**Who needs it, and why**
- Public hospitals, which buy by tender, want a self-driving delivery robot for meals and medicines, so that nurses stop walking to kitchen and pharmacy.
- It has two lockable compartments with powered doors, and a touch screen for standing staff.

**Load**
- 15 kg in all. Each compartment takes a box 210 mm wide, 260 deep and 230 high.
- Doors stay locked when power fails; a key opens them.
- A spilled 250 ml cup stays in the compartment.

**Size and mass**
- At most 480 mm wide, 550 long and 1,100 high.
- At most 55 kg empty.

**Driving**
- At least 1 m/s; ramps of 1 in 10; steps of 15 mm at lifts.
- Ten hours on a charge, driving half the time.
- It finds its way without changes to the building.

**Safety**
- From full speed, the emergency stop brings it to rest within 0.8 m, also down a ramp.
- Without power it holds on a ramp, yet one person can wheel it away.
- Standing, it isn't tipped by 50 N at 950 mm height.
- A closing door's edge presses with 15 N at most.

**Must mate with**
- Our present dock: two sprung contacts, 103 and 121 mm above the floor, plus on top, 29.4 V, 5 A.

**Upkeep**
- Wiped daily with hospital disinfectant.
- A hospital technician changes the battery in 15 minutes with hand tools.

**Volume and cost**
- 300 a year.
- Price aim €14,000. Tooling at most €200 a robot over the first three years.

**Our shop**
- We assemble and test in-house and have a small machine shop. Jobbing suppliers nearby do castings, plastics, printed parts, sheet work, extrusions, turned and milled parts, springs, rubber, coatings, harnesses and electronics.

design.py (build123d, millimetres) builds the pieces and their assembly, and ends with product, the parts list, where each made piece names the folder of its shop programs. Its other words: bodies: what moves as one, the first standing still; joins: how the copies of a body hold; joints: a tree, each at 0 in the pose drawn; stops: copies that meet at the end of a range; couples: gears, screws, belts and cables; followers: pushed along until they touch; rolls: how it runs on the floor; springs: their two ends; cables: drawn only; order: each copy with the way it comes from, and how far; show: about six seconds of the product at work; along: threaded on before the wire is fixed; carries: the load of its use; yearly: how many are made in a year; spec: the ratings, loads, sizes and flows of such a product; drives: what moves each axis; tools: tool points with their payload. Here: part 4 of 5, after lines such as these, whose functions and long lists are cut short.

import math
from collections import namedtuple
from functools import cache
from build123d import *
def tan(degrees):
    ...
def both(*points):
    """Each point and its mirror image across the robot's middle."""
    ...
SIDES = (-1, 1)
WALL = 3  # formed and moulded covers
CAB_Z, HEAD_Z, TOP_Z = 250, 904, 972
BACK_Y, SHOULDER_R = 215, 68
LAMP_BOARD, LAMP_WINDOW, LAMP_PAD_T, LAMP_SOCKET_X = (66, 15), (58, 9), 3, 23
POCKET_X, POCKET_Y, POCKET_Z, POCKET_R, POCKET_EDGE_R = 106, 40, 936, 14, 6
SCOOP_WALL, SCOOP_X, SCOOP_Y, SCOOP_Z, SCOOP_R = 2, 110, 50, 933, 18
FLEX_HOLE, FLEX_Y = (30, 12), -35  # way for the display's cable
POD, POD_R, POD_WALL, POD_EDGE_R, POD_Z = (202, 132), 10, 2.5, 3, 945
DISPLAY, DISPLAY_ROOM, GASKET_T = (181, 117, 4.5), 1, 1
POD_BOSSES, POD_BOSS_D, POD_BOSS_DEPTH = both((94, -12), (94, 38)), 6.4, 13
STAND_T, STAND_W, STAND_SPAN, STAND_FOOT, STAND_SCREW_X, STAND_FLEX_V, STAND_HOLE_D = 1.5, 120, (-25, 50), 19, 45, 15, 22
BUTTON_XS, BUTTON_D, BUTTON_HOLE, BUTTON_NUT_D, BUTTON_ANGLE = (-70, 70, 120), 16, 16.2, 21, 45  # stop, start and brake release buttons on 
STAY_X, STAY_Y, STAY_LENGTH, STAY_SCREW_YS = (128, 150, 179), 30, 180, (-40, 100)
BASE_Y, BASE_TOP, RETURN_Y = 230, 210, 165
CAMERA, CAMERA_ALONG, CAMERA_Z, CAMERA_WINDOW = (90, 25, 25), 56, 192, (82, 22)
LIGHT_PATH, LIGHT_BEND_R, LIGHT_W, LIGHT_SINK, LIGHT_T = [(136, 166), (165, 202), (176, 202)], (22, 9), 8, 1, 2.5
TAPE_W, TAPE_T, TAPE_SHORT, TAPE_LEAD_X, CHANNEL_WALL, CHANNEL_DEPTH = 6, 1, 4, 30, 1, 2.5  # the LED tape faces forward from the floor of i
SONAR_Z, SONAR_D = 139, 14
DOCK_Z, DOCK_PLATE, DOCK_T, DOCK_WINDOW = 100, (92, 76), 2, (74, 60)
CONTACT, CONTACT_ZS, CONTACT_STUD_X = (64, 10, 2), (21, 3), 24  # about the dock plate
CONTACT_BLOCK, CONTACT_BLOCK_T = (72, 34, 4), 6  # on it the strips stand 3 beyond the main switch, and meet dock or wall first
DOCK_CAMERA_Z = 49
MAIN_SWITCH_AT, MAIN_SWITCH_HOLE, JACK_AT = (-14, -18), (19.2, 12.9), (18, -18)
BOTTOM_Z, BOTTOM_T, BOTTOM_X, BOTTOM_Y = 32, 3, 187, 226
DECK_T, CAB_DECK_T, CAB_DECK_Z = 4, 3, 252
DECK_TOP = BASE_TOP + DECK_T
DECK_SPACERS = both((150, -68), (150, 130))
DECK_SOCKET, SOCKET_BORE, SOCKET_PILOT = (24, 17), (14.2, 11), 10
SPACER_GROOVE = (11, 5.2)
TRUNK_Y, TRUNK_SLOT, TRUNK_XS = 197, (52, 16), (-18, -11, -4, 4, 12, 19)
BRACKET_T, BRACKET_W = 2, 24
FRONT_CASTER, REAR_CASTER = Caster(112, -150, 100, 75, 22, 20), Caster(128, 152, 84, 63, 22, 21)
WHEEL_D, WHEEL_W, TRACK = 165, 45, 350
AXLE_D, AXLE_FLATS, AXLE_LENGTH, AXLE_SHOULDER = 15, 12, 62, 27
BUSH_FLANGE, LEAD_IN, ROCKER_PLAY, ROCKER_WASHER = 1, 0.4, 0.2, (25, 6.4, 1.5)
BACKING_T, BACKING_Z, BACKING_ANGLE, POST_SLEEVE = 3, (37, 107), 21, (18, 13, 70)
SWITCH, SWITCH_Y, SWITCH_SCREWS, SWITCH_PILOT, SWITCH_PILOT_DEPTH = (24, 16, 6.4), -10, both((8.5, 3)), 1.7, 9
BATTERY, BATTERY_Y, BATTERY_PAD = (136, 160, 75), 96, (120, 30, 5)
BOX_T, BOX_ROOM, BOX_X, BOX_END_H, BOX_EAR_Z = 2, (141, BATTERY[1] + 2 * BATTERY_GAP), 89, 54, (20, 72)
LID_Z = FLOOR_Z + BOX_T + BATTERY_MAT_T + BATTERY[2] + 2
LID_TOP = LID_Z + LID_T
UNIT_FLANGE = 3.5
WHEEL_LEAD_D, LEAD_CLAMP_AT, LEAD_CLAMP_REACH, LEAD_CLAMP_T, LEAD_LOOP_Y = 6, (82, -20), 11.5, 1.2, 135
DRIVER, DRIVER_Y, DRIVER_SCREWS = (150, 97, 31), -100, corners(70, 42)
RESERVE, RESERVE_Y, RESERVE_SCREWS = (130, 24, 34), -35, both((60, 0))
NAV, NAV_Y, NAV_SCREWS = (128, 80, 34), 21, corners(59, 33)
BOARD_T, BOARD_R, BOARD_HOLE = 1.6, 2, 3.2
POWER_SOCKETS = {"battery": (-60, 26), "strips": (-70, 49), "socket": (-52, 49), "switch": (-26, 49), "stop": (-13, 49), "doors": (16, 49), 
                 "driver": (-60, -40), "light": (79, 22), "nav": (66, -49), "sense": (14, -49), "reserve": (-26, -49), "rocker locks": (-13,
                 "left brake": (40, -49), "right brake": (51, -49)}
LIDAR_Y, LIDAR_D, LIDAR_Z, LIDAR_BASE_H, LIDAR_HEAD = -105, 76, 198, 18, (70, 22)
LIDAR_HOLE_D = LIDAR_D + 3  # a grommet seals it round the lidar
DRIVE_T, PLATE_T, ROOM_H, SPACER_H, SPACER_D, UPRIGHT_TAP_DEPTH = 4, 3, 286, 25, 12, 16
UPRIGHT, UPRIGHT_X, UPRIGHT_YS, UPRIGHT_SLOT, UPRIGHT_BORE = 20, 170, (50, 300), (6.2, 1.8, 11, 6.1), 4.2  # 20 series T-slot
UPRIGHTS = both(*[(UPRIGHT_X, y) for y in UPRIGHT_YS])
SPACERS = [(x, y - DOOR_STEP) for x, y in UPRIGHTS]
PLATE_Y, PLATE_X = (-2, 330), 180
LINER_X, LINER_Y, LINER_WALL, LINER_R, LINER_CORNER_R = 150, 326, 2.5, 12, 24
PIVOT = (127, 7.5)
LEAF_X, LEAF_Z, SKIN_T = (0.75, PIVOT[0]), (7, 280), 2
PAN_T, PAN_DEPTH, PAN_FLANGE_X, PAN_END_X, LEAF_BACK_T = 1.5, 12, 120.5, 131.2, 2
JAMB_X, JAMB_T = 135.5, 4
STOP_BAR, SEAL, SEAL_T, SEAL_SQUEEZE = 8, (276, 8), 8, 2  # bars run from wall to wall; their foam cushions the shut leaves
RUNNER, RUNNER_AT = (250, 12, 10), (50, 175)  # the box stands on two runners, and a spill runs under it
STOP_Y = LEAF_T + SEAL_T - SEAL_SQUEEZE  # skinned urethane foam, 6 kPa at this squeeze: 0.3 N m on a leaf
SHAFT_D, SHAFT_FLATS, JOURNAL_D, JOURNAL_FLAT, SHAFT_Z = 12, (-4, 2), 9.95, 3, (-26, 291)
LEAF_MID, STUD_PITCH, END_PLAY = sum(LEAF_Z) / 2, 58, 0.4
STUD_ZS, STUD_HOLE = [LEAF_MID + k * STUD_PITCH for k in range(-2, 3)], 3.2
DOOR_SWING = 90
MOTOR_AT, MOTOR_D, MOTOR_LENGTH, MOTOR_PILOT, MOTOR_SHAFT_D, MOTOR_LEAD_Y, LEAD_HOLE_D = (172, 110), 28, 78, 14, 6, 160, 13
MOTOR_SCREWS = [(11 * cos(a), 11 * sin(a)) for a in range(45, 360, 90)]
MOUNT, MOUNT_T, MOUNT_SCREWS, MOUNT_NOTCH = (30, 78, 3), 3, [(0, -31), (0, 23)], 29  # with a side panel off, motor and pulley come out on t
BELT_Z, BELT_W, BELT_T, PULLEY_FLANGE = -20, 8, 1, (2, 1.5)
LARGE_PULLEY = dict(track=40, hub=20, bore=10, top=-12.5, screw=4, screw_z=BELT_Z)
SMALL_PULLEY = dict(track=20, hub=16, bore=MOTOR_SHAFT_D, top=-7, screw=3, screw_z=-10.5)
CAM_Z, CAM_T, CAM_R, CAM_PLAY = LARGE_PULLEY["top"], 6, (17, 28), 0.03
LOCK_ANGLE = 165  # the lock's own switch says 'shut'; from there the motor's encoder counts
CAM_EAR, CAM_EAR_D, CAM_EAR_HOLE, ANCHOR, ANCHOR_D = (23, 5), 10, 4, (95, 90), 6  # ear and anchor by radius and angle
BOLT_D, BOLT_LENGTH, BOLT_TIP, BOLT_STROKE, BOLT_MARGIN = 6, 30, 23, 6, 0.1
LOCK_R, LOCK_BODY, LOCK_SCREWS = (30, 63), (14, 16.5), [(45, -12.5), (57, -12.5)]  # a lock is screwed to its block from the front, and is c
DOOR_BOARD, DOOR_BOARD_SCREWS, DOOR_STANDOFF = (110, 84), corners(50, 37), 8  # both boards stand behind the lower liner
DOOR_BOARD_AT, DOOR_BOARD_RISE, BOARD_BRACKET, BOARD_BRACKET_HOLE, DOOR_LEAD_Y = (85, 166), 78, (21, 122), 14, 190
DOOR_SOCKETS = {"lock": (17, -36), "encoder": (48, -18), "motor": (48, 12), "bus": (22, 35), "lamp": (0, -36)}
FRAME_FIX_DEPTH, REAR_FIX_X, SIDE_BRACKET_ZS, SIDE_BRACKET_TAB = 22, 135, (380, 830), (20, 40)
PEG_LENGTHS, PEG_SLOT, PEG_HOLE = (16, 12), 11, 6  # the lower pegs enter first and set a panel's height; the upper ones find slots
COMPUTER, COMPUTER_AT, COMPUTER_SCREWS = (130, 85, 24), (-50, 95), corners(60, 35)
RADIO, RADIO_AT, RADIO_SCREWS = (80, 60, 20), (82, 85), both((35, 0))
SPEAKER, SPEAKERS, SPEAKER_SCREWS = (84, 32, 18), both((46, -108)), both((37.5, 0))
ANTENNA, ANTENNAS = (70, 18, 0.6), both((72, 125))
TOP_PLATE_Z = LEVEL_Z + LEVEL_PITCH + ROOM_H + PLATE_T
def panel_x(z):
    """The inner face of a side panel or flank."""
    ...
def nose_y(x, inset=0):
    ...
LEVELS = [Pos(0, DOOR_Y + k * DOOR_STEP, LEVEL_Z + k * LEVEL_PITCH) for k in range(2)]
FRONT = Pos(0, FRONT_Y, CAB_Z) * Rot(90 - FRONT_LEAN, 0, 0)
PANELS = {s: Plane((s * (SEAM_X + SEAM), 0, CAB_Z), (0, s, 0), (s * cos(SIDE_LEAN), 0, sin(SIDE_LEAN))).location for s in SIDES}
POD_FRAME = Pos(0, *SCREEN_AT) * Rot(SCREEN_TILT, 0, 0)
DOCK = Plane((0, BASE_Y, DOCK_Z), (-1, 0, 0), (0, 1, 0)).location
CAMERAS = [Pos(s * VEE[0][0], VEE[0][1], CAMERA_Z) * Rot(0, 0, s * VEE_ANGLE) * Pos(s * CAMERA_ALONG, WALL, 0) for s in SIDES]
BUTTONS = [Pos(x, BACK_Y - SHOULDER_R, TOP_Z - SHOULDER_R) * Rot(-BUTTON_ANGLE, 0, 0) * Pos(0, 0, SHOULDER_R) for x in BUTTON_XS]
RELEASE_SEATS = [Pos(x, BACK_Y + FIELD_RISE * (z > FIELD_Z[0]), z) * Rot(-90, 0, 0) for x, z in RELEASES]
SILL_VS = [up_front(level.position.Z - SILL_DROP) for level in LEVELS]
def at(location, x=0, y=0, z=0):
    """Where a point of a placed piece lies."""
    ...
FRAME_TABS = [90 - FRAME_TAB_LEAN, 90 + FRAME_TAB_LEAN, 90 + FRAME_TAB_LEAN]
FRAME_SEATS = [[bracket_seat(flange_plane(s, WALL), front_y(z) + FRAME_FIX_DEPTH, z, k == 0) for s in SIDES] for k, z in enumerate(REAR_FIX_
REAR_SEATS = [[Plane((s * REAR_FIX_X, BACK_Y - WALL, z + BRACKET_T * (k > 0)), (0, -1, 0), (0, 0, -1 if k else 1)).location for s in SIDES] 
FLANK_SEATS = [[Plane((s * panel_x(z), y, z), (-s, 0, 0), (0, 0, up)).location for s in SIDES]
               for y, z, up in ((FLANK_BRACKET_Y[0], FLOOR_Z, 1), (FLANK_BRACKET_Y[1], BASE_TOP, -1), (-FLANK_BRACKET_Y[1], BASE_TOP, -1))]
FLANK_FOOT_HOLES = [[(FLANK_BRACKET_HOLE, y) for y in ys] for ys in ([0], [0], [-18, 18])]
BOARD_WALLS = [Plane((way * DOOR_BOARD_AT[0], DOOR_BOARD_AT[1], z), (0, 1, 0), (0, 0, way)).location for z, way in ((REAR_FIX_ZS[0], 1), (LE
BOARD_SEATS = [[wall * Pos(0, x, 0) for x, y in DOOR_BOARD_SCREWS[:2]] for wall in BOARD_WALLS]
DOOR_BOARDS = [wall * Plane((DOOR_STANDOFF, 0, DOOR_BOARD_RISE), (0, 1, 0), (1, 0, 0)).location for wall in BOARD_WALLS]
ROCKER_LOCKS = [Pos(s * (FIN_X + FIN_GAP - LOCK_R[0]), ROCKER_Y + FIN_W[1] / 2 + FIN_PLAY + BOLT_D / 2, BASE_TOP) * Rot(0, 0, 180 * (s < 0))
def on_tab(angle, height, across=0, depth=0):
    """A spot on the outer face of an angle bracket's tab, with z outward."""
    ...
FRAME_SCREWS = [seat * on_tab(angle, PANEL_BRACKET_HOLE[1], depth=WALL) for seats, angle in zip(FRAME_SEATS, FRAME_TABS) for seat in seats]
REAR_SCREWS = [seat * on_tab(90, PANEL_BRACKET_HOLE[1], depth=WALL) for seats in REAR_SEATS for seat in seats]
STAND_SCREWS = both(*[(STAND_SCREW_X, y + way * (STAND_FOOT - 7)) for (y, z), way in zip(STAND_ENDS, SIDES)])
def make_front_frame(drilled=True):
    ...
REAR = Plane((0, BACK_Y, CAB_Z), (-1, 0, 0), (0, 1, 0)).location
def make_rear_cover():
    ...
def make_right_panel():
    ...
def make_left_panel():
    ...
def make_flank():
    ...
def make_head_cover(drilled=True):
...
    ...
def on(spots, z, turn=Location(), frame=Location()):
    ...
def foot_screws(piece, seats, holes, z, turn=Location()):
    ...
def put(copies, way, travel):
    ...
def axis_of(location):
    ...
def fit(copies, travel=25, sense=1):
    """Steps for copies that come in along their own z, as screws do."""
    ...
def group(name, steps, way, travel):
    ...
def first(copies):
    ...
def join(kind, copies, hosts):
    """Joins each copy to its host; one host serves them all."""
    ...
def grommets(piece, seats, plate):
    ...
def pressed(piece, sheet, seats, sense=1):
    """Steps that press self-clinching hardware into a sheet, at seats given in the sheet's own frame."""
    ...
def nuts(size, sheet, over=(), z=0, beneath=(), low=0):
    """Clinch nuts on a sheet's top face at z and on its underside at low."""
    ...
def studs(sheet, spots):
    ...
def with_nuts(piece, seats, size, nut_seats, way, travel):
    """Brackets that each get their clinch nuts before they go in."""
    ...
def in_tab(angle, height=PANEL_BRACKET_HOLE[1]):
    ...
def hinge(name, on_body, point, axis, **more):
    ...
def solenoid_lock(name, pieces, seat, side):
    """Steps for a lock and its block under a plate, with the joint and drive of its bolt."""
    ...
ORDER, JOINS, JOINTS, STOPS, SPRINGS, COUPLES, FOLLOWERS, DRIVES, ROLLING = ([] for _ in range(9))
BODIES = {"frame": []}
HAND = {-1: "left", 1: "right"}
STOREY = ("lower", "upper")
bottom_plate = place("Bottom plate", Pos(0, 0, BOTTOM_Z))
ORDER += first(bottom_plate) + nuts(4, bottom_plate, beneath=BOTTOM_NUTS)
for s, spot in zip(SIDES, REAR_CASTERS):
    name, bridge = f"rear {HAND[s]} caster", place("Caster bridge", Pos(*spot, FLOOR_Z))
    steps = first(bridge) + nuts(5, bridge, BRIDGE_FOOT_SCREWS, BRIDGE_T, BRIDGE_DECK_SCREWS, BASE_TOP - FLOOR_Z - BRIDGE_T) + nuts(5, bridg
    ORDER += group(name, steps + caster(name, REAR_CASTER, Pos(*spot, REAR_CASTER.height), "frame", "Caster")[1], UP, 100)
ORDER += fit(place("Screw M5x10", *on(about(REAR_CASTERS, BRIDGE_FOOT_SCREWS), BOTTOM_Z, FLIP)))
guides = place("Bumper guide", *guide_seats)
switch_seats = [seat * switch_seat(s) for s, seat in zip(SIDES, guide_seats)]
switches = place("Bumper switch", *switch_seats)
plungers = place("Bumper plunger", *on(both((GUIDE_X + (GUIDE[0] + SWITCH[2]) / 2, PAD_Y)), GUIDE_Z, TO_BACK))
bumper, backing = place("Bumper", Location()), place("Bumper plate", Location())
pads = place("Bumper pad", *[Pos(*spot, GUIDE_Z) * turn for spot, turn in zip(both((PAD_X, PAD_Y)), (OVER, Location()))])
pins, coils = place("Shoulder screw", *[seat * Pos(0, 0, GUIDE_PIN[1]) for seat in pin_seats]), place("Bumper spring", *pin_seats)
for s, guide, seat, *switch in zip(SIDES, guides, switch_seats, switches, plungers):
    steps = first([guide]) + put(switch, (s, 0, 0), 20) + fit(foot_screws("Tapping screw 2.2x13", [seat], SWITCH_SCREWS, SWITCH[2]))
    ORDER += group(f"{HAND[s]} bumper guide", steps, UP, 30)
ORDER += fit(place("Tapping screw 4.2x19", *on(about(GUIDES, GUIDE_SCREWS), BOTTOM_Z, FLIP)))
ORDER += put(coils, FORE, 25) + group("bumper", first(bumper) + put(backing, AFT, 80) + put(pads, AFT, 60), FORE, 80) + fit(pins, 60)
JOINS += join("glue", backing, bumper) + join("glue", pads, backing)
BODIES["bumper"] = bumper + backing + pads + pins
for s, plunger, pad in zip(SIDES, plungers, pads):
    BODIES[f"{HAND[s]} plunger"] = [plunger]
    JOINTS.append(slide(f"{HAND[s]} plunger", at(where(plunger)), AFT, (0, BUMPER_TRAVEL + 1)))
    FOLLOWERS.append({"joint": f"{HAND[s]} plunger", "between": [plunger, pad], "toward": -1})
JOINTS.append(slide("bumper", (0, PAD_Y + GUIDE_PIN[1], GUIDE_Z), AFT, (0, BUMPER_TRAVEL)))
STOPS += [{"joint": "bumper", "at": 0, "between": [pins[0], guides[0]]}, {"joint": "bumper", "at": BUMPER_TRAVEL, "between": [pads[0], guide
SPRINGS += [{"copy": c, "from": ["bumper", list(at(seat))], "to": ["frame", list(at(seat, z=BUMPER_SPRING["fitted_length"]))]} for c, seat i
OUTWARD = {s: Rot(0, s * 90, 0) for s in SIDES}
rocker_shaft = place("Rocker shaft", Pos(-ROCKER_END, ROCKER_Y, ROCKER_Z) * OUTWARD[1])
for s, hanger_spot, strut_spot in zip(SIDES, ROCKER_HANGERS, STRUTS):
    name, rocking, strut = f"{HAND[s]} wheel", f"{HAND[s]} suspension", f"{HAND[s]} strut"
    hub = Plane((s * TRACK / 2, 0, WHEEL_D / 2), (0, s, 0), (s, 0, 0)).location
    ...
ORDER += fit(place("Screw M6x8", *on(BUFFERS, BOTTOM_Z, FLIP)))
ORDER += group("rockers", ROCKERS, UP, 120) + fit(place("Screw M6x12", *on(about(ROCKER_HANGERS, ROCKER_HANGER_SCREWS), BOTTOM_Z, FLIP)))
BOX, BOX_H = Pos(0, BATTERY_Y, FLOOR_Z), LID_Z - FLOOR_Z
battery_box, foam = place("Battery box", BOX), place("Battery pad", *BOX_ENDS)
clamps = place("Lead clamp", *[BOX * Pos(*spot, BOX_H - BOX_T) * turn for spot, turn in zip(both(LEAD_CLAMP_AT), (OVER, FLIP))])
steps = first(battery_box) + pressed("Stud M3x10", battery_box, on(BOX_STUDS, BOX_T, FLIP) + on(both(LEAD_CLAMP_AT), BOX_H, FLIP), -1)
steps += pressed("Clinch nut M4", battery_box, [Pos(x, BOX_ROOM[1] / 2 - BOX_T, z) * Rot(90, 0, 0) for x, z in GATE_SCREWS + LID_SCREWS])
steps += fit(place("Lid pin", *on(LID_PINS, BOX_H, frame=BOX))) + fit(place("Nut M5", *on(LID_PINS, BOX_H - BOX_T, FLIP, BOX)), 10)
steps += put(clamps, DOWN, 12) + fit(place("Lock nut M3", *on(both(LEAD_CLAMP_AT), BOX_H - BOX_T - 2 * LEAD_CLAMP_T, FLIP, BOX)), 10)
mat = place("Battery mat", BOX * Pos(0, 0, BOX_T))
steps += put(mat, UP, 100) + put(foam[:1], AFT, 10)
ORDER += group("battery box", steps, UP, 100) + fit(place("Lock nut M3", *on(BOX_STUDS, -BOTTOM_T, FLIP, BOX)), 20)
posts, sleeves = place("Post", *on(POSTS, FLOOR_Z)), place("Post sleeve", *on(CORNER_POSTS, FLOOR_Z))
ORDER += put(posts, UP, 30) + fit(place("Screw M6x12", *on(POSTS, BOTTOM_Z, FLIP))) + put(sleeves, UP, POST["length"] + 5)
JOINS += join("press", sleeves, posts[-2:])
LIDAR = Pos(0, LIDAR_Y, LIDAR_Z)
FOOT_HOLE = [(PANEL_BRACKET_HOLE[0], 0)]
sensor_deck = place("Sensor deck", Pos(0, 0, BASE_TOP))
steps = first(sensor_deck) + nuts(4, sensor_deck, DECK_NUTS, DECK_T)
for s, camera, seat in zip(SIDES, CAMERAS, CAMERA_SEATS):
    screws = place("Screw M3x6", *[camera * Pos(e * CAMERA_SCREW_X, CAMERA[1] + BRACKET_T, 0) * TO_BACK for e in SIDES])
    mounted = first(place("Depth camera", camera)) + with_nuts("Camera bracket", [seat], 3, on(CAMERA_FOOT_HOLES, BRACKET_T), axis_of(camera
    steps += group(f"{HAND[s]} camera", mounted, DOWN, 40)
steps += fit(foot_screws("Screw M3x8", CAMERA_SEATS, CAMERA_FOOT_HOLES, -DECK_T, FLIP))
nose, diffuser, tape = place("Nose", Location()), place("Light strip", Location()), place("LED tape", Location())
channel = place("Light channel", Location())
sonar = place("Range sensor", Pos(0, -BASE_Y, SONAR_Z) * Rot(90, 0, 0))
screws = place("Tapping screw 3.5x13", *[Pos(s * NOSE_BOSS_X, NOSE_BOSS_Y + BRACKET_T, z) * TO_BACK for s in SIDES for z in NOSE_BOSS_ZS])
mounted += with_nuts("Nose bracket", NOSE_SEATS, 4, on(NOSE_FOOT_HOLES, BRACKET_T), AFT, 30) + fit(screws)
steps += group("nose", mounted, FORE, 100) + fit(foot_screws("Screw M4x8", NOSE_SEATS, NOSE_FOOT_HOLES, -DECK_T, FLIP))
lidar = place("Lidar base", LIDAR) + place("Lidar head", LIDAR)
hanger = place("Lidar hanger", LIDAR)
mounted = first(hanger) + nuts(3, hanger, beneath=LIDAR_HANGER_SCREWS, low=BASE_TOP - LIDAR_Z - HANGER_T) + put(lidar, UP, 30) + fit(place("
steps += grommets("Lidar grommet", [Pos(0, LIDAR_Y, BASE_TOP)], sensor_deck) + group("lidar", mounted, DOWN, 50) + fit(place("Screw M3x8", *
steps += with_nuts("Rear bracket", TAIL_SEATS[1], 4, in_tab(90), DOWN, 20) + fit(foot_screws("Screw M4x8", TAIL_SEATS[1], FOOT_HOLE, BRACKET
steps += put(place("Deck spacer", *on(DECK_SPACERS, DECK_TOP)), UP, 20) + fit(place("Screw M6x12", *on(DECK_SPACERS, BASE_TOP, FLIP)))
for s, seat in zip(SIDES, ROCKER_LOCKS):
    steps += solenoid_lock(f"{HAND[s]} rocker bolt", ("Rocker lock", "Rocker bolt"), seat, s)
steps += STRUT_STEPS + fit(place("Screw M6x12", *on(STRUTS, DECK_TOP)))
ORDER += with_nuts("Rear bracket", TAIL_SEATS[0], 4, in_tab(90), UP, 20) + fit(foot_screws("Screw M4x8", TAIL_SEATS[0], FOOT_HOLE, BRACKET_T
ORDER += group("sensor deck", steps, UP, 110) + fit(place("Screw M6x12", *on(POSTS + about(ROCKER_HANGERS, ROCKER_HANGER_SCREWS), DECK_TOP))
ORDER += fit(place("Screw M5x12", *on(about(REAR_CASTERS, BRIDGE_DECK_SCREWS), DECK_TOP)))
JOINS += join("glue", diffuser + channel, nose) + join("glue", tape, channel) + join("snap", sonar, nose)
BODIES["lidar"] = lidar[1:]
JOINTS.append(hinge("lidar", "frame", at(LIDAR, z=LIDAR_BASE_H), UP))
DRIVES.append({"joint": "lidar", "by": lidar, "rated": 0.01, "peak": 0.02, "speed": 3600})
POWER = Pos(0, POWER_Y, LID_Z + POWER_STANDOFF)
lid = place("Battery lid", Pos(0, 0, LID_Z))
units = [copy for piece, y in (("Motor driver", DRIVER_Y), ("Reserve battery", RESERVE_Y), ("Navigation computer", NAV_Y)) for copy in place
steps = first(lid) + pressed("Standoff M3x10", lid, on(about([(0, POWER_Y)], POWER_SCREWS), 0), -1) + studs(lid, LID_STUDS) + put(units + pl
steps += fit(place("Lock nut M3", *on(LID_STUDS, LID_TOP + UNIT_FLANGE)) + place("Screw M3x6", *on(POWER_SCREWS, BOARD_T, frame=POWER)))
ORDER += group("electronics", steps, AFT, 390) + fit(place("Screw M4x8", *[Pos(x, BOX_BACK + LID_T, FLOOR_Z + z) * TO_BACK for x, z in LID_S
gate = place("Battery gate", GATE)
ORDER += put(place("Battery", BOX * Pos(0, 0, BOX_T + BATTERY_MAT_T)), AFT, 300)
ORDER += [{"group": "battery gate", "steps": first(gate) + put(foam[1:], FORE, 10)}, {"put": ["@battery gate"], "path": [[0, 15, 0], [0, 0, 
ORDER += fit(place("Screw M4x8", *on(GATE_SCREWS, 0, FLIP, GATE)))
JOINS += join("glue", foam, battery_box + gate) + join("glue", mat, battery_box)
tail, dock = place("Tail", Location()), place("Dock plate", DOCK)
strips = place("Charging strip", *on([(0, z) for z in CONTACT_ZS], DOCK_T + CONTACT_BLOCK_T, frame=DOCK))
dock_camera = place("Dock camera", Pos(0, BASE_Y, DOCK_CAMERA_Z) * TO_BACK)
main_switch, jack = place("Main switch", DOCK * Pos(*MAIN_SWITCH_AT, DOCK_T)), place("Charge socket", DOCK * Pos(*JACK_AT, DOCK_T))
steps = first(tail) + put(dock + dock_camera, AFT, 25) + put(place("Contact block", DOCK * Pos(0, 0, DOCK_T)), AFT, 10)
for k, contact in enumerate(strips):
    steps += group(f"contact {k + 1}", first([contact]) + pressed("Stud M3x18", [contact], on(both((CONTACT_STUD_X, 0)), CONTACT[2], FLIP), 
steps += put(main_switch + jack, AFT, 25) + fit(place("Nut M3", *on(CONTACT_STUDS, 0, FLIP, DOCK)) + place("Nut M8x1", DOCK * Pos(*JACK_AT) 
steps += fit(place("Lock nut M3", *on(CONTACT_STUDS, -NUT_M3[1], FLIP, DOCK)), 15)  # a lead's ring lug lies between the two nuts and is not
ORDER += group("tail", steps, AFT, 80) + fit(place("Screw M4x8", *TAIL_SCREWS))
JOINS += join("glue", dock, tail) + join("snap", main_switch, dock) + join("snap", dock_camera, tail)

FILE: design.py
for k, s in enumerate(SIDES):
    flank = place("Flank", PANELS[s])
    steps = first(flank)
    for piece, seats, holes in zip(("Lower flank bracket", "Upper flank bracket", "Flank stay"), FLANK_SEATS, FLANK_FOOT_HOLES):
        steps += with_nuts(piece, [seats[k]], 4, on(holes, BRACKET_T), (-s, 0, 0), 30)
        JOINS += join("glue", [f"{piece}-{k + 1}"], flank)
    ORDER += group(f"{HAND[s]} flank", steps, (s, 0, 0), 70)
for seats, holes, plate in zip(FLANK_SEATS, FLANK_FOOT_HOLES, (BOTTOM_T, DECK_T, DECK_T)):
    ORDER += fit(foot_screws("Screw M4x8", seats, holes, -plate, FLIP))
ORDER += put(place("Cable duct", Pos(0, TRUNK_Y, DECK_TOP)), UP, 20)
cabinet_deck = place("Cabinet deck", Pos(0, 0, CAB_DECK_Z))
socket_seats = [Pos(x, y, CAB_DECK_Z - DECK_SOCKET[1]) * Rot(0, 0, 180 * (x < 0)) for x, y in DECK_SPACERS]
steps = first(cabinet_deck) + [step for size, spots in CAB_DECK_NUTS.items() for step in nuts(size, cabinet_deck, beneath=spots)]
steps += put(place("Deck socket", *socket_seats), DOWN, 20) + fit(place("Screw M6x8", *on(DECK_SPACERS, CAB_DECK_Z + CAB_DECK_T)))
ORDER += group("cabinet deck", steps, UP, 20) + fit(place("Set screw M5x8", *[seat * Pos(SPACER_GROOVE[0] / 2 + 8, 0, SOCKET_BORE[1] / 2) * OUTWARD[1] for seat in socket_seats]), 12)


def cover_brackets(k):
    """The four brackets on a plate that take the front frame and the rear cover."""
    seats = FRAME_SEATS[k] + REAR_SEATS[k]
    steps = with_nuts("Upper frame bracket" if k else "Lower frame bracket", FRAME_SEATS[k], 4, in_tab(FRAME_TABS[k]), UP, 30) + with_nuts("Rear bracket", REAR_SEATS[k], 4, in_tab(90), UP, 30)
    if k == 2:
        seats, steps = REAR_SEATS[k], steps + fit(foot_screws("Lock nut M4", FRAME_SEATS[k], FOOT_HOLE, 0, FLIP), 15)
    return steps + fit(foot_screws("Screw M4x8", seats, FOOT_HOLE, *((0, FLIP) if k else (BRACKET_T,))))


def board_brackets(k):
    """The two brackets of a door board: the lower pair stands on the cabinet deck, the upper hangs from the shelf."""
    steps = []
    for copy in place("Board bracket", *BOARD_SEATS[k]):
        standoffs = pressed("Standoff M3x8", [copy], [on_tab(90, *spot) * FLIP for spot in BOARD_BRACKET_SPOTS], -1)
        steps += group(copy.lower(), first([copy]) + standoffs, axis_of(BOARD_WALLS[k]), 20)
    return steps + fit(foot_screws("Screw M4x8", BOARD_SEATS[k], [(BOARD_BRACKET_HOLE, 0)], BRACKET_T))


def door_stop(liner, seat, way):
    """A bar across a liner's mouth, with its foam strip."""
    floor = seat * (Location() if way == UP else OVER) * Pos(0, STOP_Y, LINER_WALL) * Rot(90, 0, 0)
    bar, seal = place("Spill bar" if way == UP else "Door stop", floor * Pos(0, 0, -STOP_BAR)), place("Door seal", floor * Pos(0, STOP_BAR / 2, 0))
    JOINS.extend(join("glue", bar, liner) + join("glue", seal, bar))
    return put(bar, way, 15) + put(seal, FORE, 25)


ORDER += cover_brackets(0) + board_brackets(0)

# ---- The two compartments
SIDE_SEATS = {s: [[Plane((s * panel_x(z), level.position.Y + y + UPRIGHT / 2, z), -Plane(PANELS[s]).z_dir, AFT).location for y in UPRIGHT_YS]
                  for z, level in zip(SIDE_BRACKET_ZS, LEVELS)] for s in SIDES}
LEAVES, BOLTS, FLOORS, PANEL_LOCKS = [[], []], [[], []], [], {}
for k, level in enumerate(LEVELS):
    plate, liner = place("Drive plate", level * Pos(0, 0, -DRIVE_T)), place("Liner half", level * OVER)
    bushes = place("Door bush", *on(PIVOTS, 0, frame=level))
    stop_pins = place("Standoff M5x12", *on(PIN_SPOTS, 0, FLIP, level))
    steps = first(plate) + nuts(4, plate, beneath=DRIVE_NUTS) + put(bushes + stop_pins, UP, 15) + grommets("Lead grommet", on(both((UPRIGHT_X, MOTOR_LEAD_Y)), -DRIVE_T, frame=level), plate)
    joint_seal, tensioning = place("Liner seal", level * Pos(0, 0, ROOM_H / 2)), []
    jambs = place("Door jamb", *[level * Pos(0, PLATE_Y[0] + JAMB_T, ROOM_H / 2) * turn * Rot(90, 0, 0) for turn in (OVER, Location())])
    runners = place("Box runner", *on(both(RUNNER_AT), LINER_WALL, Rot(0, 0, 90), level))
    steps += put(liner, UP, 20) + door_stop(liner, level, UP) + put(runners, UP, 15) + put(joint_seal, UP, 10) + put(jambs, FORE, 15)
    steps += put(place("Upright", *on(UPRIGHTS, 0, frame=level)), UP, 20) + fit(place("Screw M5x12", *on(UPRIGHTS, -DRIVE_T, FLIP, level)))
    JOINS += join("press", bushes + stop_pins, plate) + join("glue", liner, plate) + join("glue", joint_seal + jambs + runners, liner)
    FLOORS += liner
    for s, turn, stop_pin in zip(SIDES, (OVER, Location()), stop_pins):
        name = f"{STOREY[k]} {HAND[s]}"
        pivot, motor_seat = level * Pos(s * PIVOT[0], PIVOT[1]), level * Pos(s * MOTOR_AT[0], MOTOR_AT[1])
        back = level * Pos(0, SKIN_T, LEAF_MID) * turn * TO_BACK
        stud_spots = [(PIVOT[0], z - LEAF_MID) for z in STUD_ZS]
        skin, pan, shaft = place("Leaf skin", back * FLIP), place("Leaf pan", back), place("Leaf shaft", pivot)
        leaf_studs, leaf_nuts = place("Stud M3x12", *on(stud_spots, 0, frame=back)), place("Lock nut M3", *on(stud_spots, PAN_T + SHAFT_FLATS[1] - SHAFT_FLATS[0], frame=back))
        leaf_back, heel = place("Leaf back", back * Pos(PAN_EDGE + LEAF_BACK[0] / 2, 0, PAN_DEPTH)), place("Leaf heel", pivot * Pos(0, 0, LEAF_MID) * turn)
        cam = place("Door cam", pivot * Pos(0, 0, CAM_Z + CAM_T / 2) * turn * Pos(0, 0, -CAM_T / 2))
        pulley_seat = pivot * Rot(0, 0, -s * 90)  # the set screw's hole stays between the belt's two strands
        large, small = place("Large pulley", pulley_seat), place("Small pulley", motor_seat)
        large_screw = place("Set screw M4x10", pulley_seat * Pos(0, JOURNAL_FLAT + 10, LARGE_PULLEY["screw_z"]) * TO_BACK)
        small_screw = place("Set screw M3x5", motor_seat * Pos(0, MOTOR_SHAFT_D / 2 - 0.5 + 5, SMALL_PULLEY["screw_z"]) * TO_BACK)
        motor, output = (place(piece, motor_seat * Pos(0, 0, MOUNT_T)) for piece in ("Gearmotor", "Gearmotor shaft"))
        belt = place("Door belt", level * on_pivot(s, BELT_ANGLE) * Pos(0, 0, BELT_Z))
        ear, anchor = (Vector(at(level * on_pivot(s, angle), r, 0, BOLT_Z - DRIVE_T)) for r, angle in (CAM_EAR, ANCHOR))
        spring_seat = Plane(ear, z_dir=anchor - ear).offset(CAM_EAR_D / 2 + 1).location
        spring = place("Leaf spring", spring_seat)
        mount_screws = place("Screw M4x10", *on(MOUNT_SCREWS, MOUNT_T, frame=motor_seat))
        tensioning.append({"put": mount_screws[1:], "path": [[0, 0, 15], [s * 40, 0, 0]]})
        leaf = first(pan) + put(leaf_studs, FORE, 18) + put(skin, FORE, 10) + put(shaft, AFT, 20) + fit(leaf_nuts, 10) + put(leaf_back, AFT, 10) + put(heel, (s, 0, 0), 20)
        steps += group(f"{name} leaf", leaf, UP, 40)
        mounted = first(place("Motor mount", motor_seat)) + put(motor + output, UP, 30) + fit(place("Screw M3x8", *on(MOTOR_SCREWS, 0, FLIP, motor_seat)))
        steps += group(f"{name} gear motor", mounted + put(small, DOWN, 25) + fit(small_screw, 18), UP, 35) + fit(mount_screws[:1])
        steps += put(cam, DOWN, 25) + solenoid_lock(f"{name} bolt", ("Door lock", "Lock bolt"), level * on_pivot(s, LOCK_ANGLE) * Pos(0, 0, -DRIVE_T), -s)
        steps += put(place("Spring anchor", Pos(anchor.X, anchor.Y, level.position.Z - DRIVE_T)), DOWN, 15) + put(spring, DOWN, 20)
        steps += put(large, DOWN, 25) + fit(large_screw, 18)
        steps += [{"put": belt, "in_place": "opened"}]  # laid on slack, with the motor slid forward; it is tensioned once the shaft has its upper bush
        JOINS += join("press", leaf_studs, pan) + join("glue", skin + leaf_back + heel, pan)
        JOINS += join("glue", cam, shaft)  # the flats carry the torque; retaining compound takes up their last play
        BODIES |= {f"{name} leaf": shaft + pan + skin + leaf_back + heel + leaf_studs + leaf_nuts + cam + large + large_screw, f"{name} motor": output + small + small_screw}
        JOINTS += [hinge(f"{name} leaf", "frame", at(pivot), (0, 0, s), range=[0, DOOR_SWING], after={f"{name} bolt": BOLT_STROKE}),
                   hinge(f"{name} motor", "frame", at(motor_seat), (0, 0, s))]
        STOPS.append({"joint": f"{name} leaf", "at": DOOR_SWING, "between": [cam[0], stop_pin]})
        COUPLES.append({"follows": f"{name} motor", "drive": f"{name} leaf", "between": small + large, "belt": belt[0]})
        SPRINGS.append({"copy": spring[0], "from": [f"{name} leaf", list(ear)], "to": ["frame", list(anchor)]})
        # The bridge's current limit stalls the motor at the peak torque, before the belt slips at 1.3 N m: 5 to 9 N at a closing leaf's edge. The encoder stops counting, and the leaf backs off.
        # The motor holds the leaf shut while the bolt is drawn.
        DRIVES.append({"joint": f"{name} leaf", "by": motor + output, "rated": 1, "peak": 1.1, "speed": 60})
        LEAVES[k].append(f"{name} leaf")
        BOLTS[k].append(f"{name} bolt")
    for s in SIDES:
        holes = [Pos(s * UPRIGHT_X, *at(seat, side_reach(SIDE_BRACKET_ZS[k]))[1:]) * TO_BACK for seat in SIDE_SEATS[s][k]]
        if k == 0:
            PANEL_LOCKS[s] = holes[1] * Pos(0, 0, BRACKET_T)
        pegs = place(f"Set screw M5x{PEG_LENGTHS[k]}", *[hole * Pos(0, 0, PEG_LENGTHS[k] - UPRIGHT_SLOT[3]) for hole in holes])  # each bears on the slot's floor, and so locks its nut
        steps += put(place("Slot nut", *holes), UP, ROOM_H) + fit(pegs, 20)
    ORDER += put(place("Level spacer", *on(SPACERS, -DRIVE_T - SPACER_H, frame=level)), UP, 20) + group(f"{STOREY[k]} compartment", steps, UP, 60)
    ORDER += fit(place("Cap screw M5x45" if k else "Cap screw M5x35", *on(SPACERS, 0, frame=level)), 50)
    ceiling = level * Pos(0, 0, ROOM_H)
    plate = place("Top plate" if k else "Shelf plate", ceiling)
    bushes = place("Door bush", *on(PIVOTS, 0, FLIP, ceiling))
    liner = place("Liner half", ceiling)
    steps = first(plate) + nuts(4, plate, NUTS_OVER[k], PLATE_T, NUTS_UNDER[k])
    steps += studs(plate, in_level(k, HEAD_UNIT_SPOTS)) + pressed("Stud M4x12", plate, on(FRAME_STUDS, 0), -1) if k else board_brackets(1)
    steps += put(bushes + liner, DOWN, 20) + door_stop(liner, ceiling, DOWN)
    steps += grommets("Trunk grommet", on(CEILING_SLOTS[k], ceiling.position.Z), plate)
    ORDER += group(f"{STOREY[k]} ceiling", steps, UP, 160) + tensioning + cover_brackets(k + 1)
    gasket = place("Mouth gasket", level * Pos(0, PLATE_Y[0], ROOM_H / 2) * Rot(90, 0, 0))
    ORDER += put(gasket, FORE, 20)
    JOINS += join("press", bushes, plate) + join("glue", liner, plate) + join("glue", gasket, jambs[:1])
ORDER += fit(place("Screw M5x12", *on(UPRIGHTS, ROOM_H + PLATE_T, frame=LEVELS[1])))
ORDER += put(place("Door board", *DOOR_BOARDS), AFT, 50) + fit(foot_screws("Screw M3x6", DOOR_BOARDS, DOOR_BOARD_SCREWS, BOARD_T))

# ---- Units in the head
units = place("Head computer", Pos(*COMPUTER_AT, TOP_PLATE_Z)) + place("Radio", Pos(*RADIO_AT, TOP_PLATE_Z)) + place("Speaker", *on(SPEAKERS, TOP_PLATE_Z))
ORDER += put(units, UP, 30) + fit(place("Lock nut M3", *on(HEAD_UNIT_SPOTS, TOP_PLATE_Z + UNIT_FLANGE)))

# ---- Front frame with its sills and lamps
OUT = axis_of(FRONT)
IN = tuple(-v for v in OUT)
frame = place("Front frame", FRONT)
sill_spots = [(0, v) for v in SILL_VS]
sills = place("Lower sill", FRONT * Pos(*sill_spots[0])) + place("Upper sill", FRONT * Pos(*sill_spots[1]))
lenses, lamp_pads = place("Sill lens", *on(sill_spots, -WALL, frame=FRONT)), place("Lamp pad", *on(sill_spots, -WALL - LAMP_PAD_T, frame=FRONT))
lamps = place("Lamp board", *on(sill_spots, -WALL - LAMP_PAD_T - BOARD_T, frame=FRONT))
ORDER += group("front frame", first(frame) + put(sills, OUT, 10) + put(lenses, IN, 40) + put(lamp_pads, IN, 40) + put(lamps, IN, 40), OUT, 60)
ORDER += fit(place("Screw M4x8", *FRAME_SCREWS))
JOINS += join("glue", sills + lamp_pads, frame) + join("glue", lenses, sills) + join("glue", lamps, lamp_pads)

# ---- Head cover with screen, buttons and antennas
NUT_SEAT = SHOULDER_R - math.sqrt((SHOULDER_R - WALL) ** 2 - (BUTTON_NUT_D / 2) ** 2)
BEHIND_SCREEN = axis_of(POD_FRAME * FLIP)
head, housing, display = place("Head cover", Location()), place("Screen housing", POD_FRAME), place("Display", POD_FRAME)
stays = place("Head stay", *[Pos(0, STAY_Y, TOP_PLATE_Z) * Rot(0, 0, turn) for turn in (0, 180)])
antennas = place("Antenna", *on(ANTENNAS, TOP_Z - WALL, FLIP))
gasket, stand = place("Display gasket", POD_FRAME * Pos(0, 0, -POD_WALL - GASKET_T)), place("Screen stand", Location())
screen = first(housing) + put(gasket, BEHIND_SCREEN, 70) + put(display, BEHIND_SCREEN, 70)
display_pad = place("Display pad", POD_FRAME * Pos(0, STAND_FLEX_V, -POD_BOSS_DEPTH))

screen += group("stand", first(stand) + put(display_pad, axis_of(POD_FRAME), 10) + nuts(3, stand, STAND_SCREWS, POCKET_Z + SCOOP_WALL + STAND_T) + grommets("Stand grommet", [POD_FRAME * Pos(0, STAND_FLEX_V, -POD_BOSS_DEPTH - STAND_T)], stand), BEHIND_SCREEN, 70)
screen += fit(place("Tapping screw 2.9x9.5", *on(POD_BOSSES, -POD_BOSS_DEPTH - STAND_T, FLIP, POD_FRAME)))
steps = first(head) + put(place("Scoop", Location()), UP, 50) + grommets("Flex grommet", [Pos(0, FLEX_Y, POCKET_Z - WALL)], head)
steps += group("screen", screen, UP, 50) + fit(place("Screw M3x8", *on(STAND_SCREWS, POCKET_Z - WALL, FLIP)))
steps += put(antennas, DOWN, 70) + fit(place("Stop button", BUTTONS[0]) + place("Start button", BUTTONS[1]) + place("Release button", BUTTONS[2]), 40)
steps += fit(place("Button nut", *[button * Pos(0, 0, -NUT_SEAT) * FLIP for button in BUTTONS]), 30) + put(stays, DOWN, 80)
ORDER += group("head", steps, UP, 90) + fit(place("Screw M4x8", *on(STAY_SPOTS, TOP_PLATE_Z + BRACKET_T)))
JOINS += join("glue", stays + antennas, head) + join("glue", gasket, housing) + join("glue", display, gasket) + join("glue", display_pad, stand)

# ---- Side panels slide forward onto four pegs, one of which takes a nut; the rear cover closes the cabinet
for s in SIDES:
    panel = place(f"{HAND[s].title()} panel", PANELS[s])
    brackets = place("Long side bracket", *SIDE_SEATS[s][0]) + place("Short side bracket", *SIDE_SEATS[s][1])
    ORDER += [{"group": f"{HAND[s]} side", "steps": first(panel) + put(brackets, (-s, 0, 0), 30)}, {"put": [f"@{HAND[s]} side"], "path": [[0, PEG_LENGTHS[0] - 5, 0], [s * 60, 0, 0]]}]
    ORDER += fit(place("Washer M5", PANEL_LOCKS[s]), 15) + fit(place("Lock nut M5", PANEL_LOCKS[s] * Pos(0, 0, 1)), 15)
    JOINS += join("glue", brackets, panel)  # in a fixture that locates them from the panel's rim
steps = first(place("Rear cover", REAR)) + fit(place("Release lock", *RELEASE_SEATS), 30) + fit(place("Button nut", *[seat * Pos(0, 0, -WALL) * FLIP for seat in RELEASE_SEATS]), 30)
ORDER += group("rear cover", steps, AFT, 40) + fit(place("Screw M4x8", *REAR_SCREWS))


# ======== Cables
# Each lead is one line for all its cores, and its keyed plug is not drawn


def cable(diameter, points, colour="black", first_body="frame"):
    """A cable along straights between points, each corner rounded to 3.2 diameters."""
    points = [Vector(point) for point in points]
    ways = [(b - a).normalized() for a, b in zip(points, points[1:])]
    through = [(points[0], ways[0])]
    for corner, come, go in zip(points[1:], ways, ways[1:]):
        cut = 3.2 * diameter * tan(come.get_angle(go) / 2)
        through += [(corner - come * cut, come), (corner + go * cut, go)]
    through.append((points[-1], ways[-1]))
    through = [stop for stop, after in zip(through, through[1:] + [None]) if not after or stop is through[0] or (after[0] - stop[0]).length > 1]
    rounded = lambda vector, digits: [round(v, digits) for v in vector]
    return {"d": diameter, "finish": f"{colour} rubber", "through": [[first_body if i == 0 else "frame", rounded(p, 2), rounded(way, 4)] for i, (p, way) in enumerate(through)]}


def socket(unit, sockets, name):
    """The mouth of a socket on top of a bought unit."""
    seat, height = {"driver": (Pos(0, DRIVER_Y, LID_TOP), DRIVER[2]), "nav": (Pos(0, NAV_Y, LID_TOP), NAV[2]),
                    "computer": (Pos(*COMPUTER_AT, TOP_PLATE_Z), COMPUTER[2]), "radio": (Pos(*RADIO_AT, TOP_PLATE_Z), RADIO[2])}[unit]
    return at(seat, *sockets[name][:2], height - 2)


def driver(name):
    return socket("driver", DRIVER_SOCKETS, name)


def nav(name):
    return socket("nav", NAV_SOCKETS, name)


def computer(name):
    return socket("computer", COMPUTER_SOCKETS, name)


def radio(name):
    return socket("radio", RADIO_SOCKETS, name)


def power(name):
    return at(POWER, *POWER_SOCKETS[name], BOARD_T)


def into(end, z):
    """The last two points of a cable that comes along at height z and turns straight into a socket."""
    return [(*end[:2], z), end]


def out_of(start, z):
    return into(start, z)[::-1]


def service_loop(x, z, end):
    """A lead from the front runs to the back and returns to its socket, so that it follows the battery's lid out."""
    return [(x, LEAD_LOOP_Y, z), (x, LEAD_LOOP_Y, z - 27)] + into(end, z - 27)


def door_socket(k, side, name):
    x, y = DOOR_SOCKETS[name]
    return at(DOOR_BOARDS[k], -side * x * axis_of(BOARD_WALLS[k])[2], y, BOARD_T)


def facing(end, y):
    """The last two points of a cable that comes along at y and turns forward into a door board's socket."""
    return [(end[0], y, end[2]), end]


def to_door_board(k, side, name):
    """From under a drive plate to the back of the cabinet; the upper level's leads come down through the shelf."""
    x, z = DOOR_BOARDS[k].position.X + 5 * side * ("lamp", "lock", "motor", "encoder").index(name), LEVELS[k].position.Z + LEAD_Z
    return [(x, DOOR_LEAD_Y - 50, z), (x, DOOR_LEAD_Y, z)] + [(x, DOOR_LEAD_Y, z - 30)] * k + facing(door_socket(k, side, name), DOOR_LEAD_Y)


def trunk(start, lane, top):
    """From the power board up the back of the cabinet."""
    return out_of(start, 160) + [(TRUNK_XS[lane], TRUNK_Y, 190), (TRUNK_XS[lane], TRUNK_Y, top)]


LEAD_Z, BUS_Y = -16, TRUNK_Y + 8
bus_in, bus_out, bus_on = door_socket(0, -1, "bus"), door_socket(0, 1, "bus"), door_socket(1, 1, "bus")
BATTERY_LEAD = at(BOX, -58, BATTERY[1] / 2, 58)
switch_tags, jack_tags = at(DOCK, *MAIN_SWITCH_AT, DOCK_T - 17), at(DOCK, *JACK_AT, DOCK_T - 13)
CABLES = [
    cable(7, [BATTERY_LEAD, (BATTERY_LEAD[0], 208, BATTERY_LEAD[2]), (BATTERY_LEAD[0], 208, 176)] + into(power("battery"), 176), "red"),
    cable(4, [switch_tags, (switch_tags[0], 198, switch_tags[2]), (-26, 207, switch_tags[2]), (-26, 207, 156)] + into(power("switch"), 156), "red"),
    cable(7, out_of(power("driver"), 172) + into(driver("supply"), 172), "red"),
    cable(4, out_of(power("nav"), 175) + into(nav("supply"), 175)),
    cable(3, out_of(power("sense"), 165) + into(nav("sense"), 165), "grey"),
    cable(3, [(0, BASE_Y - 18, DOCK_CAMERA_Z), (0, 194, DOCK_CAMERA_Z), (-36, 194, DOCK_CAMERA_Z), (-36, 194, 184)] + into(nav("dock camera"), 184), "grey"),
    cable(4, out_of(nav("can"), 170) + into(driver("can"), 170), "grey"),
    cable(4, [at(LIDAR, 0, LIDAR_D / 2, 6)] + service_loop(0, LIDAR_Z + 6, nav("lidar"))),
    cable(3, [(0, 18 - BASE_Y, SONAR_Z), (0, -198, SONAR_Z), (-16, -178, SONAR_Z), (-16, -140, 170), (-16, -50, 198)] + service_loop(-16, 198, nav("sonar")), "grey"),
    cable(3, [(TAPE_LEAD_X, nose_y(TAPE_LEAD_X, WALL + CHANNEL_DEPTH), LIGHT_PATH[0][1]), (TAPE_LEAD_X, -165, LIGHT_PATH[0][1]), (78, -135, 164)] + into(power("light"), 164), "white"),
    cable(3, [jack_tags, (jack_tags[0], 203, jack_tags[2]), (-48, 203, jack_tags[2]), (-48, 203, 152)] + into(power("socket"), 152)),
    cable(5, trunk(power("doors"), 4, bus_in[2]) + facing(bus_in, TRUNK_Y), "grey"),
    cable(5, facing(bus_out, BUS_Y)[::-1] + facing(bus_on, BUS_Y), "grey"),
    cable(3, out_of(driver("stop"), 194) + [(TRUNK_XS[0], TRUNK_Y, 194), (TRUNK_XS[0], TRUNK_Y, 912), (BUTTON_XS[0] + 22, 166, 912), at(BUTTONS[0], -4, 0, -49), at(BUTTONS[0], -4, 0, -30)], "yellow"),
    cable(4, trunk(power("stop"), 1, 918) + [(BUTTON_XS[0] + 25, 160, 918), at(BUTTONS[0], 3, 0, -49), at(BUTTONS[0], 3, 0, -30)], "yellow"),
    cable(4, trunk(power("head"), 2, 930) + into(computer("supply"), 930), "red"),
    cable(5, out_of(nav("ethernet"), 184) + [(TRUNK_XS[3], TRUNK_Y, 184), (TRUNK_XS[3], TRUNK_Y, 940)] + into(computer("ethernet"), 940), "blue"),
    cable(3, [at(POD_FRAME, 0, STAND_FLEX_V, -POD_WALL - GASKET_T - DISPLAY[2]), at(POD_FRAME, 0, STAND_FLEX_V, -22), (0, FLEX_Y + 1, POCKET_Z + 8), (0, FLEX_Y + 1, 923)] + into(computer("display"), 923)),
    cable(3, out_of(computer("radio"), 926) + into(radio("computer"), 926)),
    cable(3, [at(BUTTONS[1], z=-24), at(BUTTONS[1], z=-42), (30, 150, 924), (-40, 145, 924)] + into(computer("start"), 924), "grey"),
    cable(3, trunk(power("release"), 5, 912) + [(BUTTON_XS[2] - 25, 166, 912), at(BUTTONS[2], z=-44), at(BUTTONS[2], z=-24)], "white"),
    *[cable(2, out_of((x, RESERVE_Y, LID_TOP + RESERVE[2]), 166) + into(at(POWER, POWER_SOCKETS["reserve"][0] + s * 1.25, POWER_SOCKETS["reserve"][1], BOARD_T), 166), colour)
      for s, x, colour in ((-1, -30, "red"), (1, -22, "black"))],
    cable(3, out_of(driver("brakes"), 162) + into(power("brakes"), 162), "white"),
]
for z, colour, lane in zip(CONTACT_ZS, ("red", "black"), (-70, -74)):
    x, y, z = at(DOCK, CONTACT_STUD_X, z, DOCK_T + CONTACT_BLOCK_T + CONTACT[2] - 18)
    CABLES.append(cable(3, [(x, y, z), (x, 211, z), (lane, 211, z), (lane, 211, 150)] + into(power("strips"), 150), colour))
for s, camera, switch, lock in zip(SIDES, CAMERAS, switch_seats, ROCKER_LOCKS):
    axle_end, loop_x, loop_z = (s * (TRACK / 2 - AXLE_LENGTH), 0, WHEEL_D / 2), s * (LEAD_CLAMP_AT[0] + LEAD_CLAMP_REACH), LID_Z - BOX_T - LEAD_CLAMP_T - WHEEL_LEAD_D / 2
    loop = [(loop_x, 0, WHEEL_D / 2), (loop_x, 28, WHEEL_D / 2), (loop_x, 58, loop_z), (loop_x, LEAD_LOOP_Y, loop_z), (loop_x, LEAD_LOOP_Y, 180)]
    lead, plug = at(switch, 0, SWITCH[1] / 2, SWITCH[2] / 2), driver(HAND[s])
    CABLES += [
        cable(WHEEL_LEAD_D, [axle_end] + loop + into(plug, 180), first_body=f"{HAND[s]} suspension"),
        cable(3, out_of(power(f"{HAND[s]} brake"), 159) + into((plug[0], plug[1] + 16, plug[2]), 159), "white"),
        cable(3, [at(lock, LOCK_R[1], 0, -12), at(lock, LOCK_R[1] + 20, 0, -12), (s * 172, 15, 198), (s * 58, 15, 198)]
              + service_loop(s * 58, 198, at(POWER, POWER_SOCKETS["rocker locks"][0] + s * 2.5, POWER_SOCKETS["rocker locks"][1], BOARD_T)), "blue"),
        cable(4, [at(camera, s * 37, CAMERA[1]), at(camera, s * 37, CAMERA[1] + 42), (s * 80, -75, 201)] + service_loop(s * 70, 201, nav(f"{HAND[s]} camera"))),
        cable(3, [lead, (lead[0], -185, lead[2]), (lead[0], -185, 120), (s * 44, -150, 162), (s * 48, -50, 194)] + service_loop(s * 48, 194, nav(f"{HAND[s]} switch")), "grey"),
        cable(3, [(s * SPEAKERS[1][0], SPEAKERS[1][1] + SPEAKER[1] / 2, 900), (s * SPEAKERS[1][0], -40, 900), (s * 30 - 25, 15, 924)] + into(computer(f"{HAND[s]} speaker"), 924)),
        cable(1.5, out_of((s * ANTENNAS[1][0], ANTENNAS[1][1], TOP_Z - WALL - ANTENNA[2]), 950) + into(radio(f"{HAND[s]} antenna"), 950)),
    ]
for k, level in enumerate(LEVELS):
    lamp = at(where(lamps[k]), LAMP_SOCKET_X)
    CABLES.append(cable(3, [lamp, at(where(lamps[k]), LAMP_SOCKET_X, 0, -25), at(level, 0, 60, LEAD_Z)] + to_door_board(k, 1, "lamp"), "white"))
    for s in SIDES:
        lock, release = level * on_pivot(s, LOCK_ANGLE), RELEASE_SEATS[k]
        CABLES += [
            cable(3, [at(lock, LOCK_R[1], -4 * s, -14), at(lock, LOCK_R[1] + 25, -4 * s, -14), at(level, s * 22, 80, LEAD_Z)] + to_door_board(k, s, "lock"), "blue"),
            cable(3, [at(lock, LOCK_R[1], 0, BOLT_Z - DRIVE_T), at(lock, LOCK_R[1] + 35, 0, BOLT_Z - DRIVE_T), at(level, s * 8, 110, LEAD_Z), at(release, 2 * s, 0, -70), at(release, 2 * s, 0, -20)]),
        ]
        for name, colour, aside in (("motor", "red", 2), ("encoder", "grey", -2)):
            motor_top = at(level, s * (MOTOR_AT[0] + aside), MOTOR_AT[1], MOUNT_T + MOTOR_LENGTH)
            through_plate = [at(level, s * (UPRIGHT_X + aside), MOTOR_LEAD_Y, z) for z in (MOUNT_T + MOTOR_LENGTH + 14, LEAD_Z)]
            CABLES.append(cable(3, out_of(motor_top, motor_top[2] + 14) + through_plate + to_door_board(k, s, name), colour))


def copies(piece, shape):
    return [location * shape for location in PLACES[piece]]


if __name__ == "__main__":
    assembly = Compound(children=[
        *copies("Bottom plate", make_bottom_plate()),  # Bottom plate
        *copies("Caster bridge", make_caster_bridge()),  # Caster bridge
        *copies("Post", make_post()),  # Post
        *copies("Rocker shaft", make_rocker_shaft()),  # Rocker shaft
        *copies("Wheel carrier", make_wheel_carrier()),  # Wheel carrier
        *copies("Clamp cap", make_clamp_cap()),  # Clamp cap
        *copies("Caster tongue", make_caster_tongue()),  # Caster tongue
        *copies("Rocker fin", make_rocker_fin()),  # Rocker fin
        *copies("Rocker hanger", make_rocker_hanger()),  # Rocker hanger
        *copies("Strut spring", make_strut_spring()),  # Strut spring
        *copies("Battery box", make_battery_box()),  # Battery box
        *copies("Battery gate", make_battery_gate()),  # Battery gate
        *copies("Battery pad", make_battery_pad()),  # Battery pad
        *copies("Battery mat", make_battery_mat()),  # Battery mat
        *copies("Battery lid", make_battery_lid()),  # Battery lid
        *copies("Power board", make_power_board()),  # Power board
        *copies("Bumper", make_bumper()),  # Bumper
        *copies("Bumper plate", make_bumper_plate()),  # Bumper plate
        *copies("Bumper pad", make_bumper_pad()),  # Bumper pad
        *copies("Bumper guide", make_bumper_guide()),  # Bumper guide
        *copies("Bumper spring", make_bumper_spring()),  # Bumper spring
        *copies("Sensor deck", make_sensor_deck()),  # Sensor deck
        *copies("Nose", make_nose()),  # Nose
        *copies("Light strip", make_light_strip()),  # Light strip
        *copies("Light channel", make_light_channel()),  # Light channel
        *copies("Nose bracket", make_nose_bracket()),  # Nose bracket
        *copies("Camera bracket", make_camera_bracket()),  # Camera bracket
        *copies("Lidar hanger", make_lidar_hanger()),  # Lidar hanger
        *copies("Tail", make_tail()),  # Tail
        *copies("Dock plate", make_dock_plate()),  # Dock plate
        *copies("Contact block", make_contact_block()),  # Contact block
        *copies("Charging strip", make_charging_strip()),  # Charging strip
        *copies("Flank", make_flank()),  # Flank
        *copies("Lower flank bracket", make_lower_flank_bracket()),  # Lower flank bracket
        *copies("Upper flank bracket", make_upper_flank_bracket()),  # Upper flank bracket
        *copies("Flank stay", make_flank_stay()),  # Flank stay
        *copies("Deck spacer", make_deck_spacer()),  # Deck spacer
        *copies("Deck socket", make_deck_socket()),  # Deck socket
        *copies("Cable duct", make_cable_duct()),  # Cable duct
        *copies("Cabinet deck", make_cabinet_deck()),  # Cabinet deck
        *copies("Level spacer", make_level_spacer()),  # Level spacer
        *copies("Drive plate", make_drive_plate()),  # Drive plate
        *copies("Shelf plate", make_shelf_plate()),  # Shelf plate
        *copies("Top plate", make_top_plate()),  # Top plate
        *copies("Upright", make_upright()),  # Upright

        *copies("Liner half", make_liner_half()),  # Liner half
        *copies("Door stop", make_door_stop()),  # Door stop
        *copies("Spill bar", make_spill_bar()),  # Spill bar
        *copies("Box runner", make_box_runner()),  # Box runner
        *copies("Door seal", make_door_seal()),  # Door seal
        *copies("Door jamb", make_door_jamb()),  # Door jamb
        *copies("Mouth gasket", make_mouth_gasket()),  # Mouth gasket
        *copies("Leaf skin", make_leaf_skin()),  # Leaf skin
        *copies("Leaf pan", make_leaf_pan()),  # Leaf pan
        *copies("Leaf back", make_leaf_back()),  # Leaf back
        *copies("Leaf heel", make_leaf_heel()),  # Leaf heel
        *copies("Leaf shaft", make_leaf_shaft()),  # Leaf shaft
        *copies("Motor mount", make_motor_mount()),  # Motor mount
        *copies("Door cam", make_door_cam()),  # Door cam
        *copies("Leaf spring", make_leaf_spring()),  # Leaf spring
        *copies("Lock block", make_lock_block()),  # Lock block
        *copies("Large pulley", make_large_pulley()),  # Large pulley
        *copies("Small pulley", make_small_pulley()),  # Small pulley
        *copies("Door board", make_door_board()),  # Door board
        *copies("Board bracket", make_board_bracket()),  # Board bracket
        *copies("Front frame", make_front_frame()),  # Front frame
        *copies("Lower sill", make_lower_sill()),  # Lower sill
        *copies("Upper sill", make_upper_sill()),  # Upper sill
        *copies("Sill lens", make_sill_lens()),  # Sill lens
        *copies("Lamp pad", make_lamp_pad()),  # Lamp pad
        *copies("Lamp board", make_lamp_board()),  # Lamp board
        *copies("Lower frame bracket", make_lower_frame_bracket()),  # Lower frame bracket
        *copies("Upper frame bracket", make_upper_frame_bracket()),  # Upper frame bracket
        *copies("Rear bracket", make_rear_bracket()),  # Rear bracket
        *copies("Head cover", make_head_cover()),  # Head cover
        *copies("Scoop", make_scoop()),  # Scoop
        *copies("Screen housing", make_screen_housing()),  # Screen housing
        *copies("Display gasket", make_display_gasket()),  # Display gasket
        *copies("Display pad", make_display_pad()),  # Display pad
        *copies("Screen stand", make_screen_stand()),  # Screen stand
        *copies("Head stay", make_head_stay()),  # Head stay
        *copies("Left panel", make_left_panel()),  # Left panel
        *copies("Right panel", make_right_panel()),  # Right panel
        *copies("Long side bracket", make_long_side_bracket()),  # Long side bracket
        *copies("Short side bracket", make_short_side_bracket()),  # Short side bracket
        *copies("Rear cover", make_rear_cover()),  # Rear cover
        *copies("Hub stator", make_hub_stator()),  # Hub stator
        *copies("Hub encoder", make_hub_encoder()),  # Hub encoder
        *copies("Hub brake", make_hub_brake()),  # Hub brake
        *copies("Brake disc", make_brake_disc()),  # Brake disc
        *copies("Hub bearing inner ring", make_hub_bearing_inner()),  # Hub bearing inner ring
        *copies("Hub bearing outer ring", make_hub_bearing_outer()),  # Hub bearing outer ring
        *copies("Hub drum", make_hub_drum()),  # Hub drum
        *copies("Hub cover", make_hub_cover()),  # Hub cover
        *copies("Hub screw", make_button_screw(4, 8)),  # Hub screw
        *copies("Tyre", make_tyre()),  # Tyre
        *copies("Rocker bush", make_rocker_bush()),  # Rocker bush
        *copies("Rocker buffer", make_rocker_buffer()),  # Rocker buffer
        *copies("Rocker washer", sleeve(*ROCKER_WASHER)),  # Rocker washer
        *copies("Damper", make_damper()),  # Damper
        *copies("Damper rod", make_damper_rod()),  # Damper rod
        *copies("Rocker lock", make_solenoid_lock()),  # Rocker lock
        *copies("Rocker bolt", make_lock_bolt()),  # Rocker bolt
        *copies("Post sleeve", sleeve(*POST_SLEEVE)),  # Post sleeve
        *copies("Caster plate", make_caster_plate()),  # Caster plate
        *copies("Caster fork", make_caster_fork(REAR_CASTER)),  # Caster fork
        *copies("Caster wheel", make_caster_wheel(REAR_CASTER)),  # Caster wheel
        *copies("Front caster plate", make_caster_plate()),  # Front caster plate
        *copies("Front caster fork", make_caster_fork(FRONT_CASTER)),  # Front caster fork
        *copies("Front caster wheel", make_caster_wheel(FRONT_CASTER)),  # Front caster wheel
        *copies("Battery", make_battery()),  # Battery
        *copies("Reserve battery", make_reserve_battery()),  # Reserve battery
        *copies("Motor driver", make_motor_driver()),  # Motor driver
        *copies("Navigation computer", make_navigation_computer()),  # Navigation computer
        *copies("Lidar base", make_lidar_base()),  # Lidar base
        *copies("Lidar head", make_lidar_head()),  # Lidar head
        *copies("Depth camera", make_depth_camera()),  # Depth camera
        *copies("Range sensor", make_range_sensor()),  # Range sensor
        *copies("Dock camera", make_range_sensor()),  # Dock camera
        *copies("LED tape", make_led_tape()),  # LED tape
        *copies("Bumper switch", make_bumper_switch()),  # Bumper switch
        *copies("Bumper plunger", make_bumper_plunger()),  # Bumper plunger
        *copies("Main switch", make_main_switch()),  # Main switch
        *copies("Charge socket", make_charge_socket()),  # Charge socket
        *copies("Door bush", make_door_bush()),  # Door bush
        *copies("Gearmotor", make_gearmotor()),  # Gearmotor
        *copies("Gearmotor shaft", make_gearmotor_shaft()),  # Gearmotor shaft
        *copies("Door belt", make_door_belt()),  # Door belt
        *copies("Spring anchor", make_spring_anchor()),  # Spring anchor
        *copies("Door lock", make_solenoid_lock()),  # Door lock
        *copies("Lock bolt", make_lock_bolt()),  # Lock bolt
        *copies("Trunk grommet", make_trunk_grommet()),  # Trunk grommet
        *copies("Flex grommet", make_flex_grommet()),  # Flex grommet
        *copies("Lidar grommet", round_grommet(LIDAR_HOLE_D, DECK_T)),  # Lidar grommet
        *copies("Stand grommet", round_grommet(STAND_HOLE_D, STAND_T)),  # Stand grommet
        *copies("Lead grommet", round_grommet(LEAD_HOLE_D, DRIVE_T)),  # Lead grommet
        *copies("Lead clamp", make_lead_clamp()),  # Lead clamp
        *copies("Liner seal", make_liner_seal()),  # Liner seal
        *copies("Head computer", make_head_computer()),  # Head computer
        *copies("Radio", make_radio()),  # Radio
        *copies("Antenna", make_antenna()),  # Antenna
        *copies("Speaker", make_speaker()),  # Speaker
        *copies("Display", make_display()),  # Display
        *copies("Stop button", make_stop_button()),  # Stop button
        *copies("Start button", make_start_button()),  # Start button
        *copies("Release button", make_start_button()),  # Release button
        *copies("Release lock", make_release_lock()),  # Release lock
        *copies("Button nut", make_button_nut()),  # Button nut
        *copies("Slot nut", make_slot_nut()),  # Slot nut
        *copies("Shoulder screw", make_shoulder_screw()),  # Shoulder screw
        *copies("Lid pin", make_lid_pin()),  # Lid pin
        *copies("Screw M3x6", make_button_screw(3, 6)),  # Screw M3x6
        *copies("Screw M3x8", make_button_screw(3, 8)),  # Screw M3x8
        *copies("Screw M4x8", make_button_screw(4, 8)),  # Screw M4x8
        *copies("Screw M4x10", make_button_screw(4, 10)),  # Screw M4x10
        *copies("Screw M4x20", make_button_screw(4, 20)),  # Screw M4x20
        *copies("Screw M6x8", make_button_screw(6, 8)),  # Screw M6x8
        *copies("Screw M6x16", make_button_screw(6, 16)),  # Screw M6x16
        *copies("Screw M6x20", make_button_screw(6, 20)),  # Screw M6x20
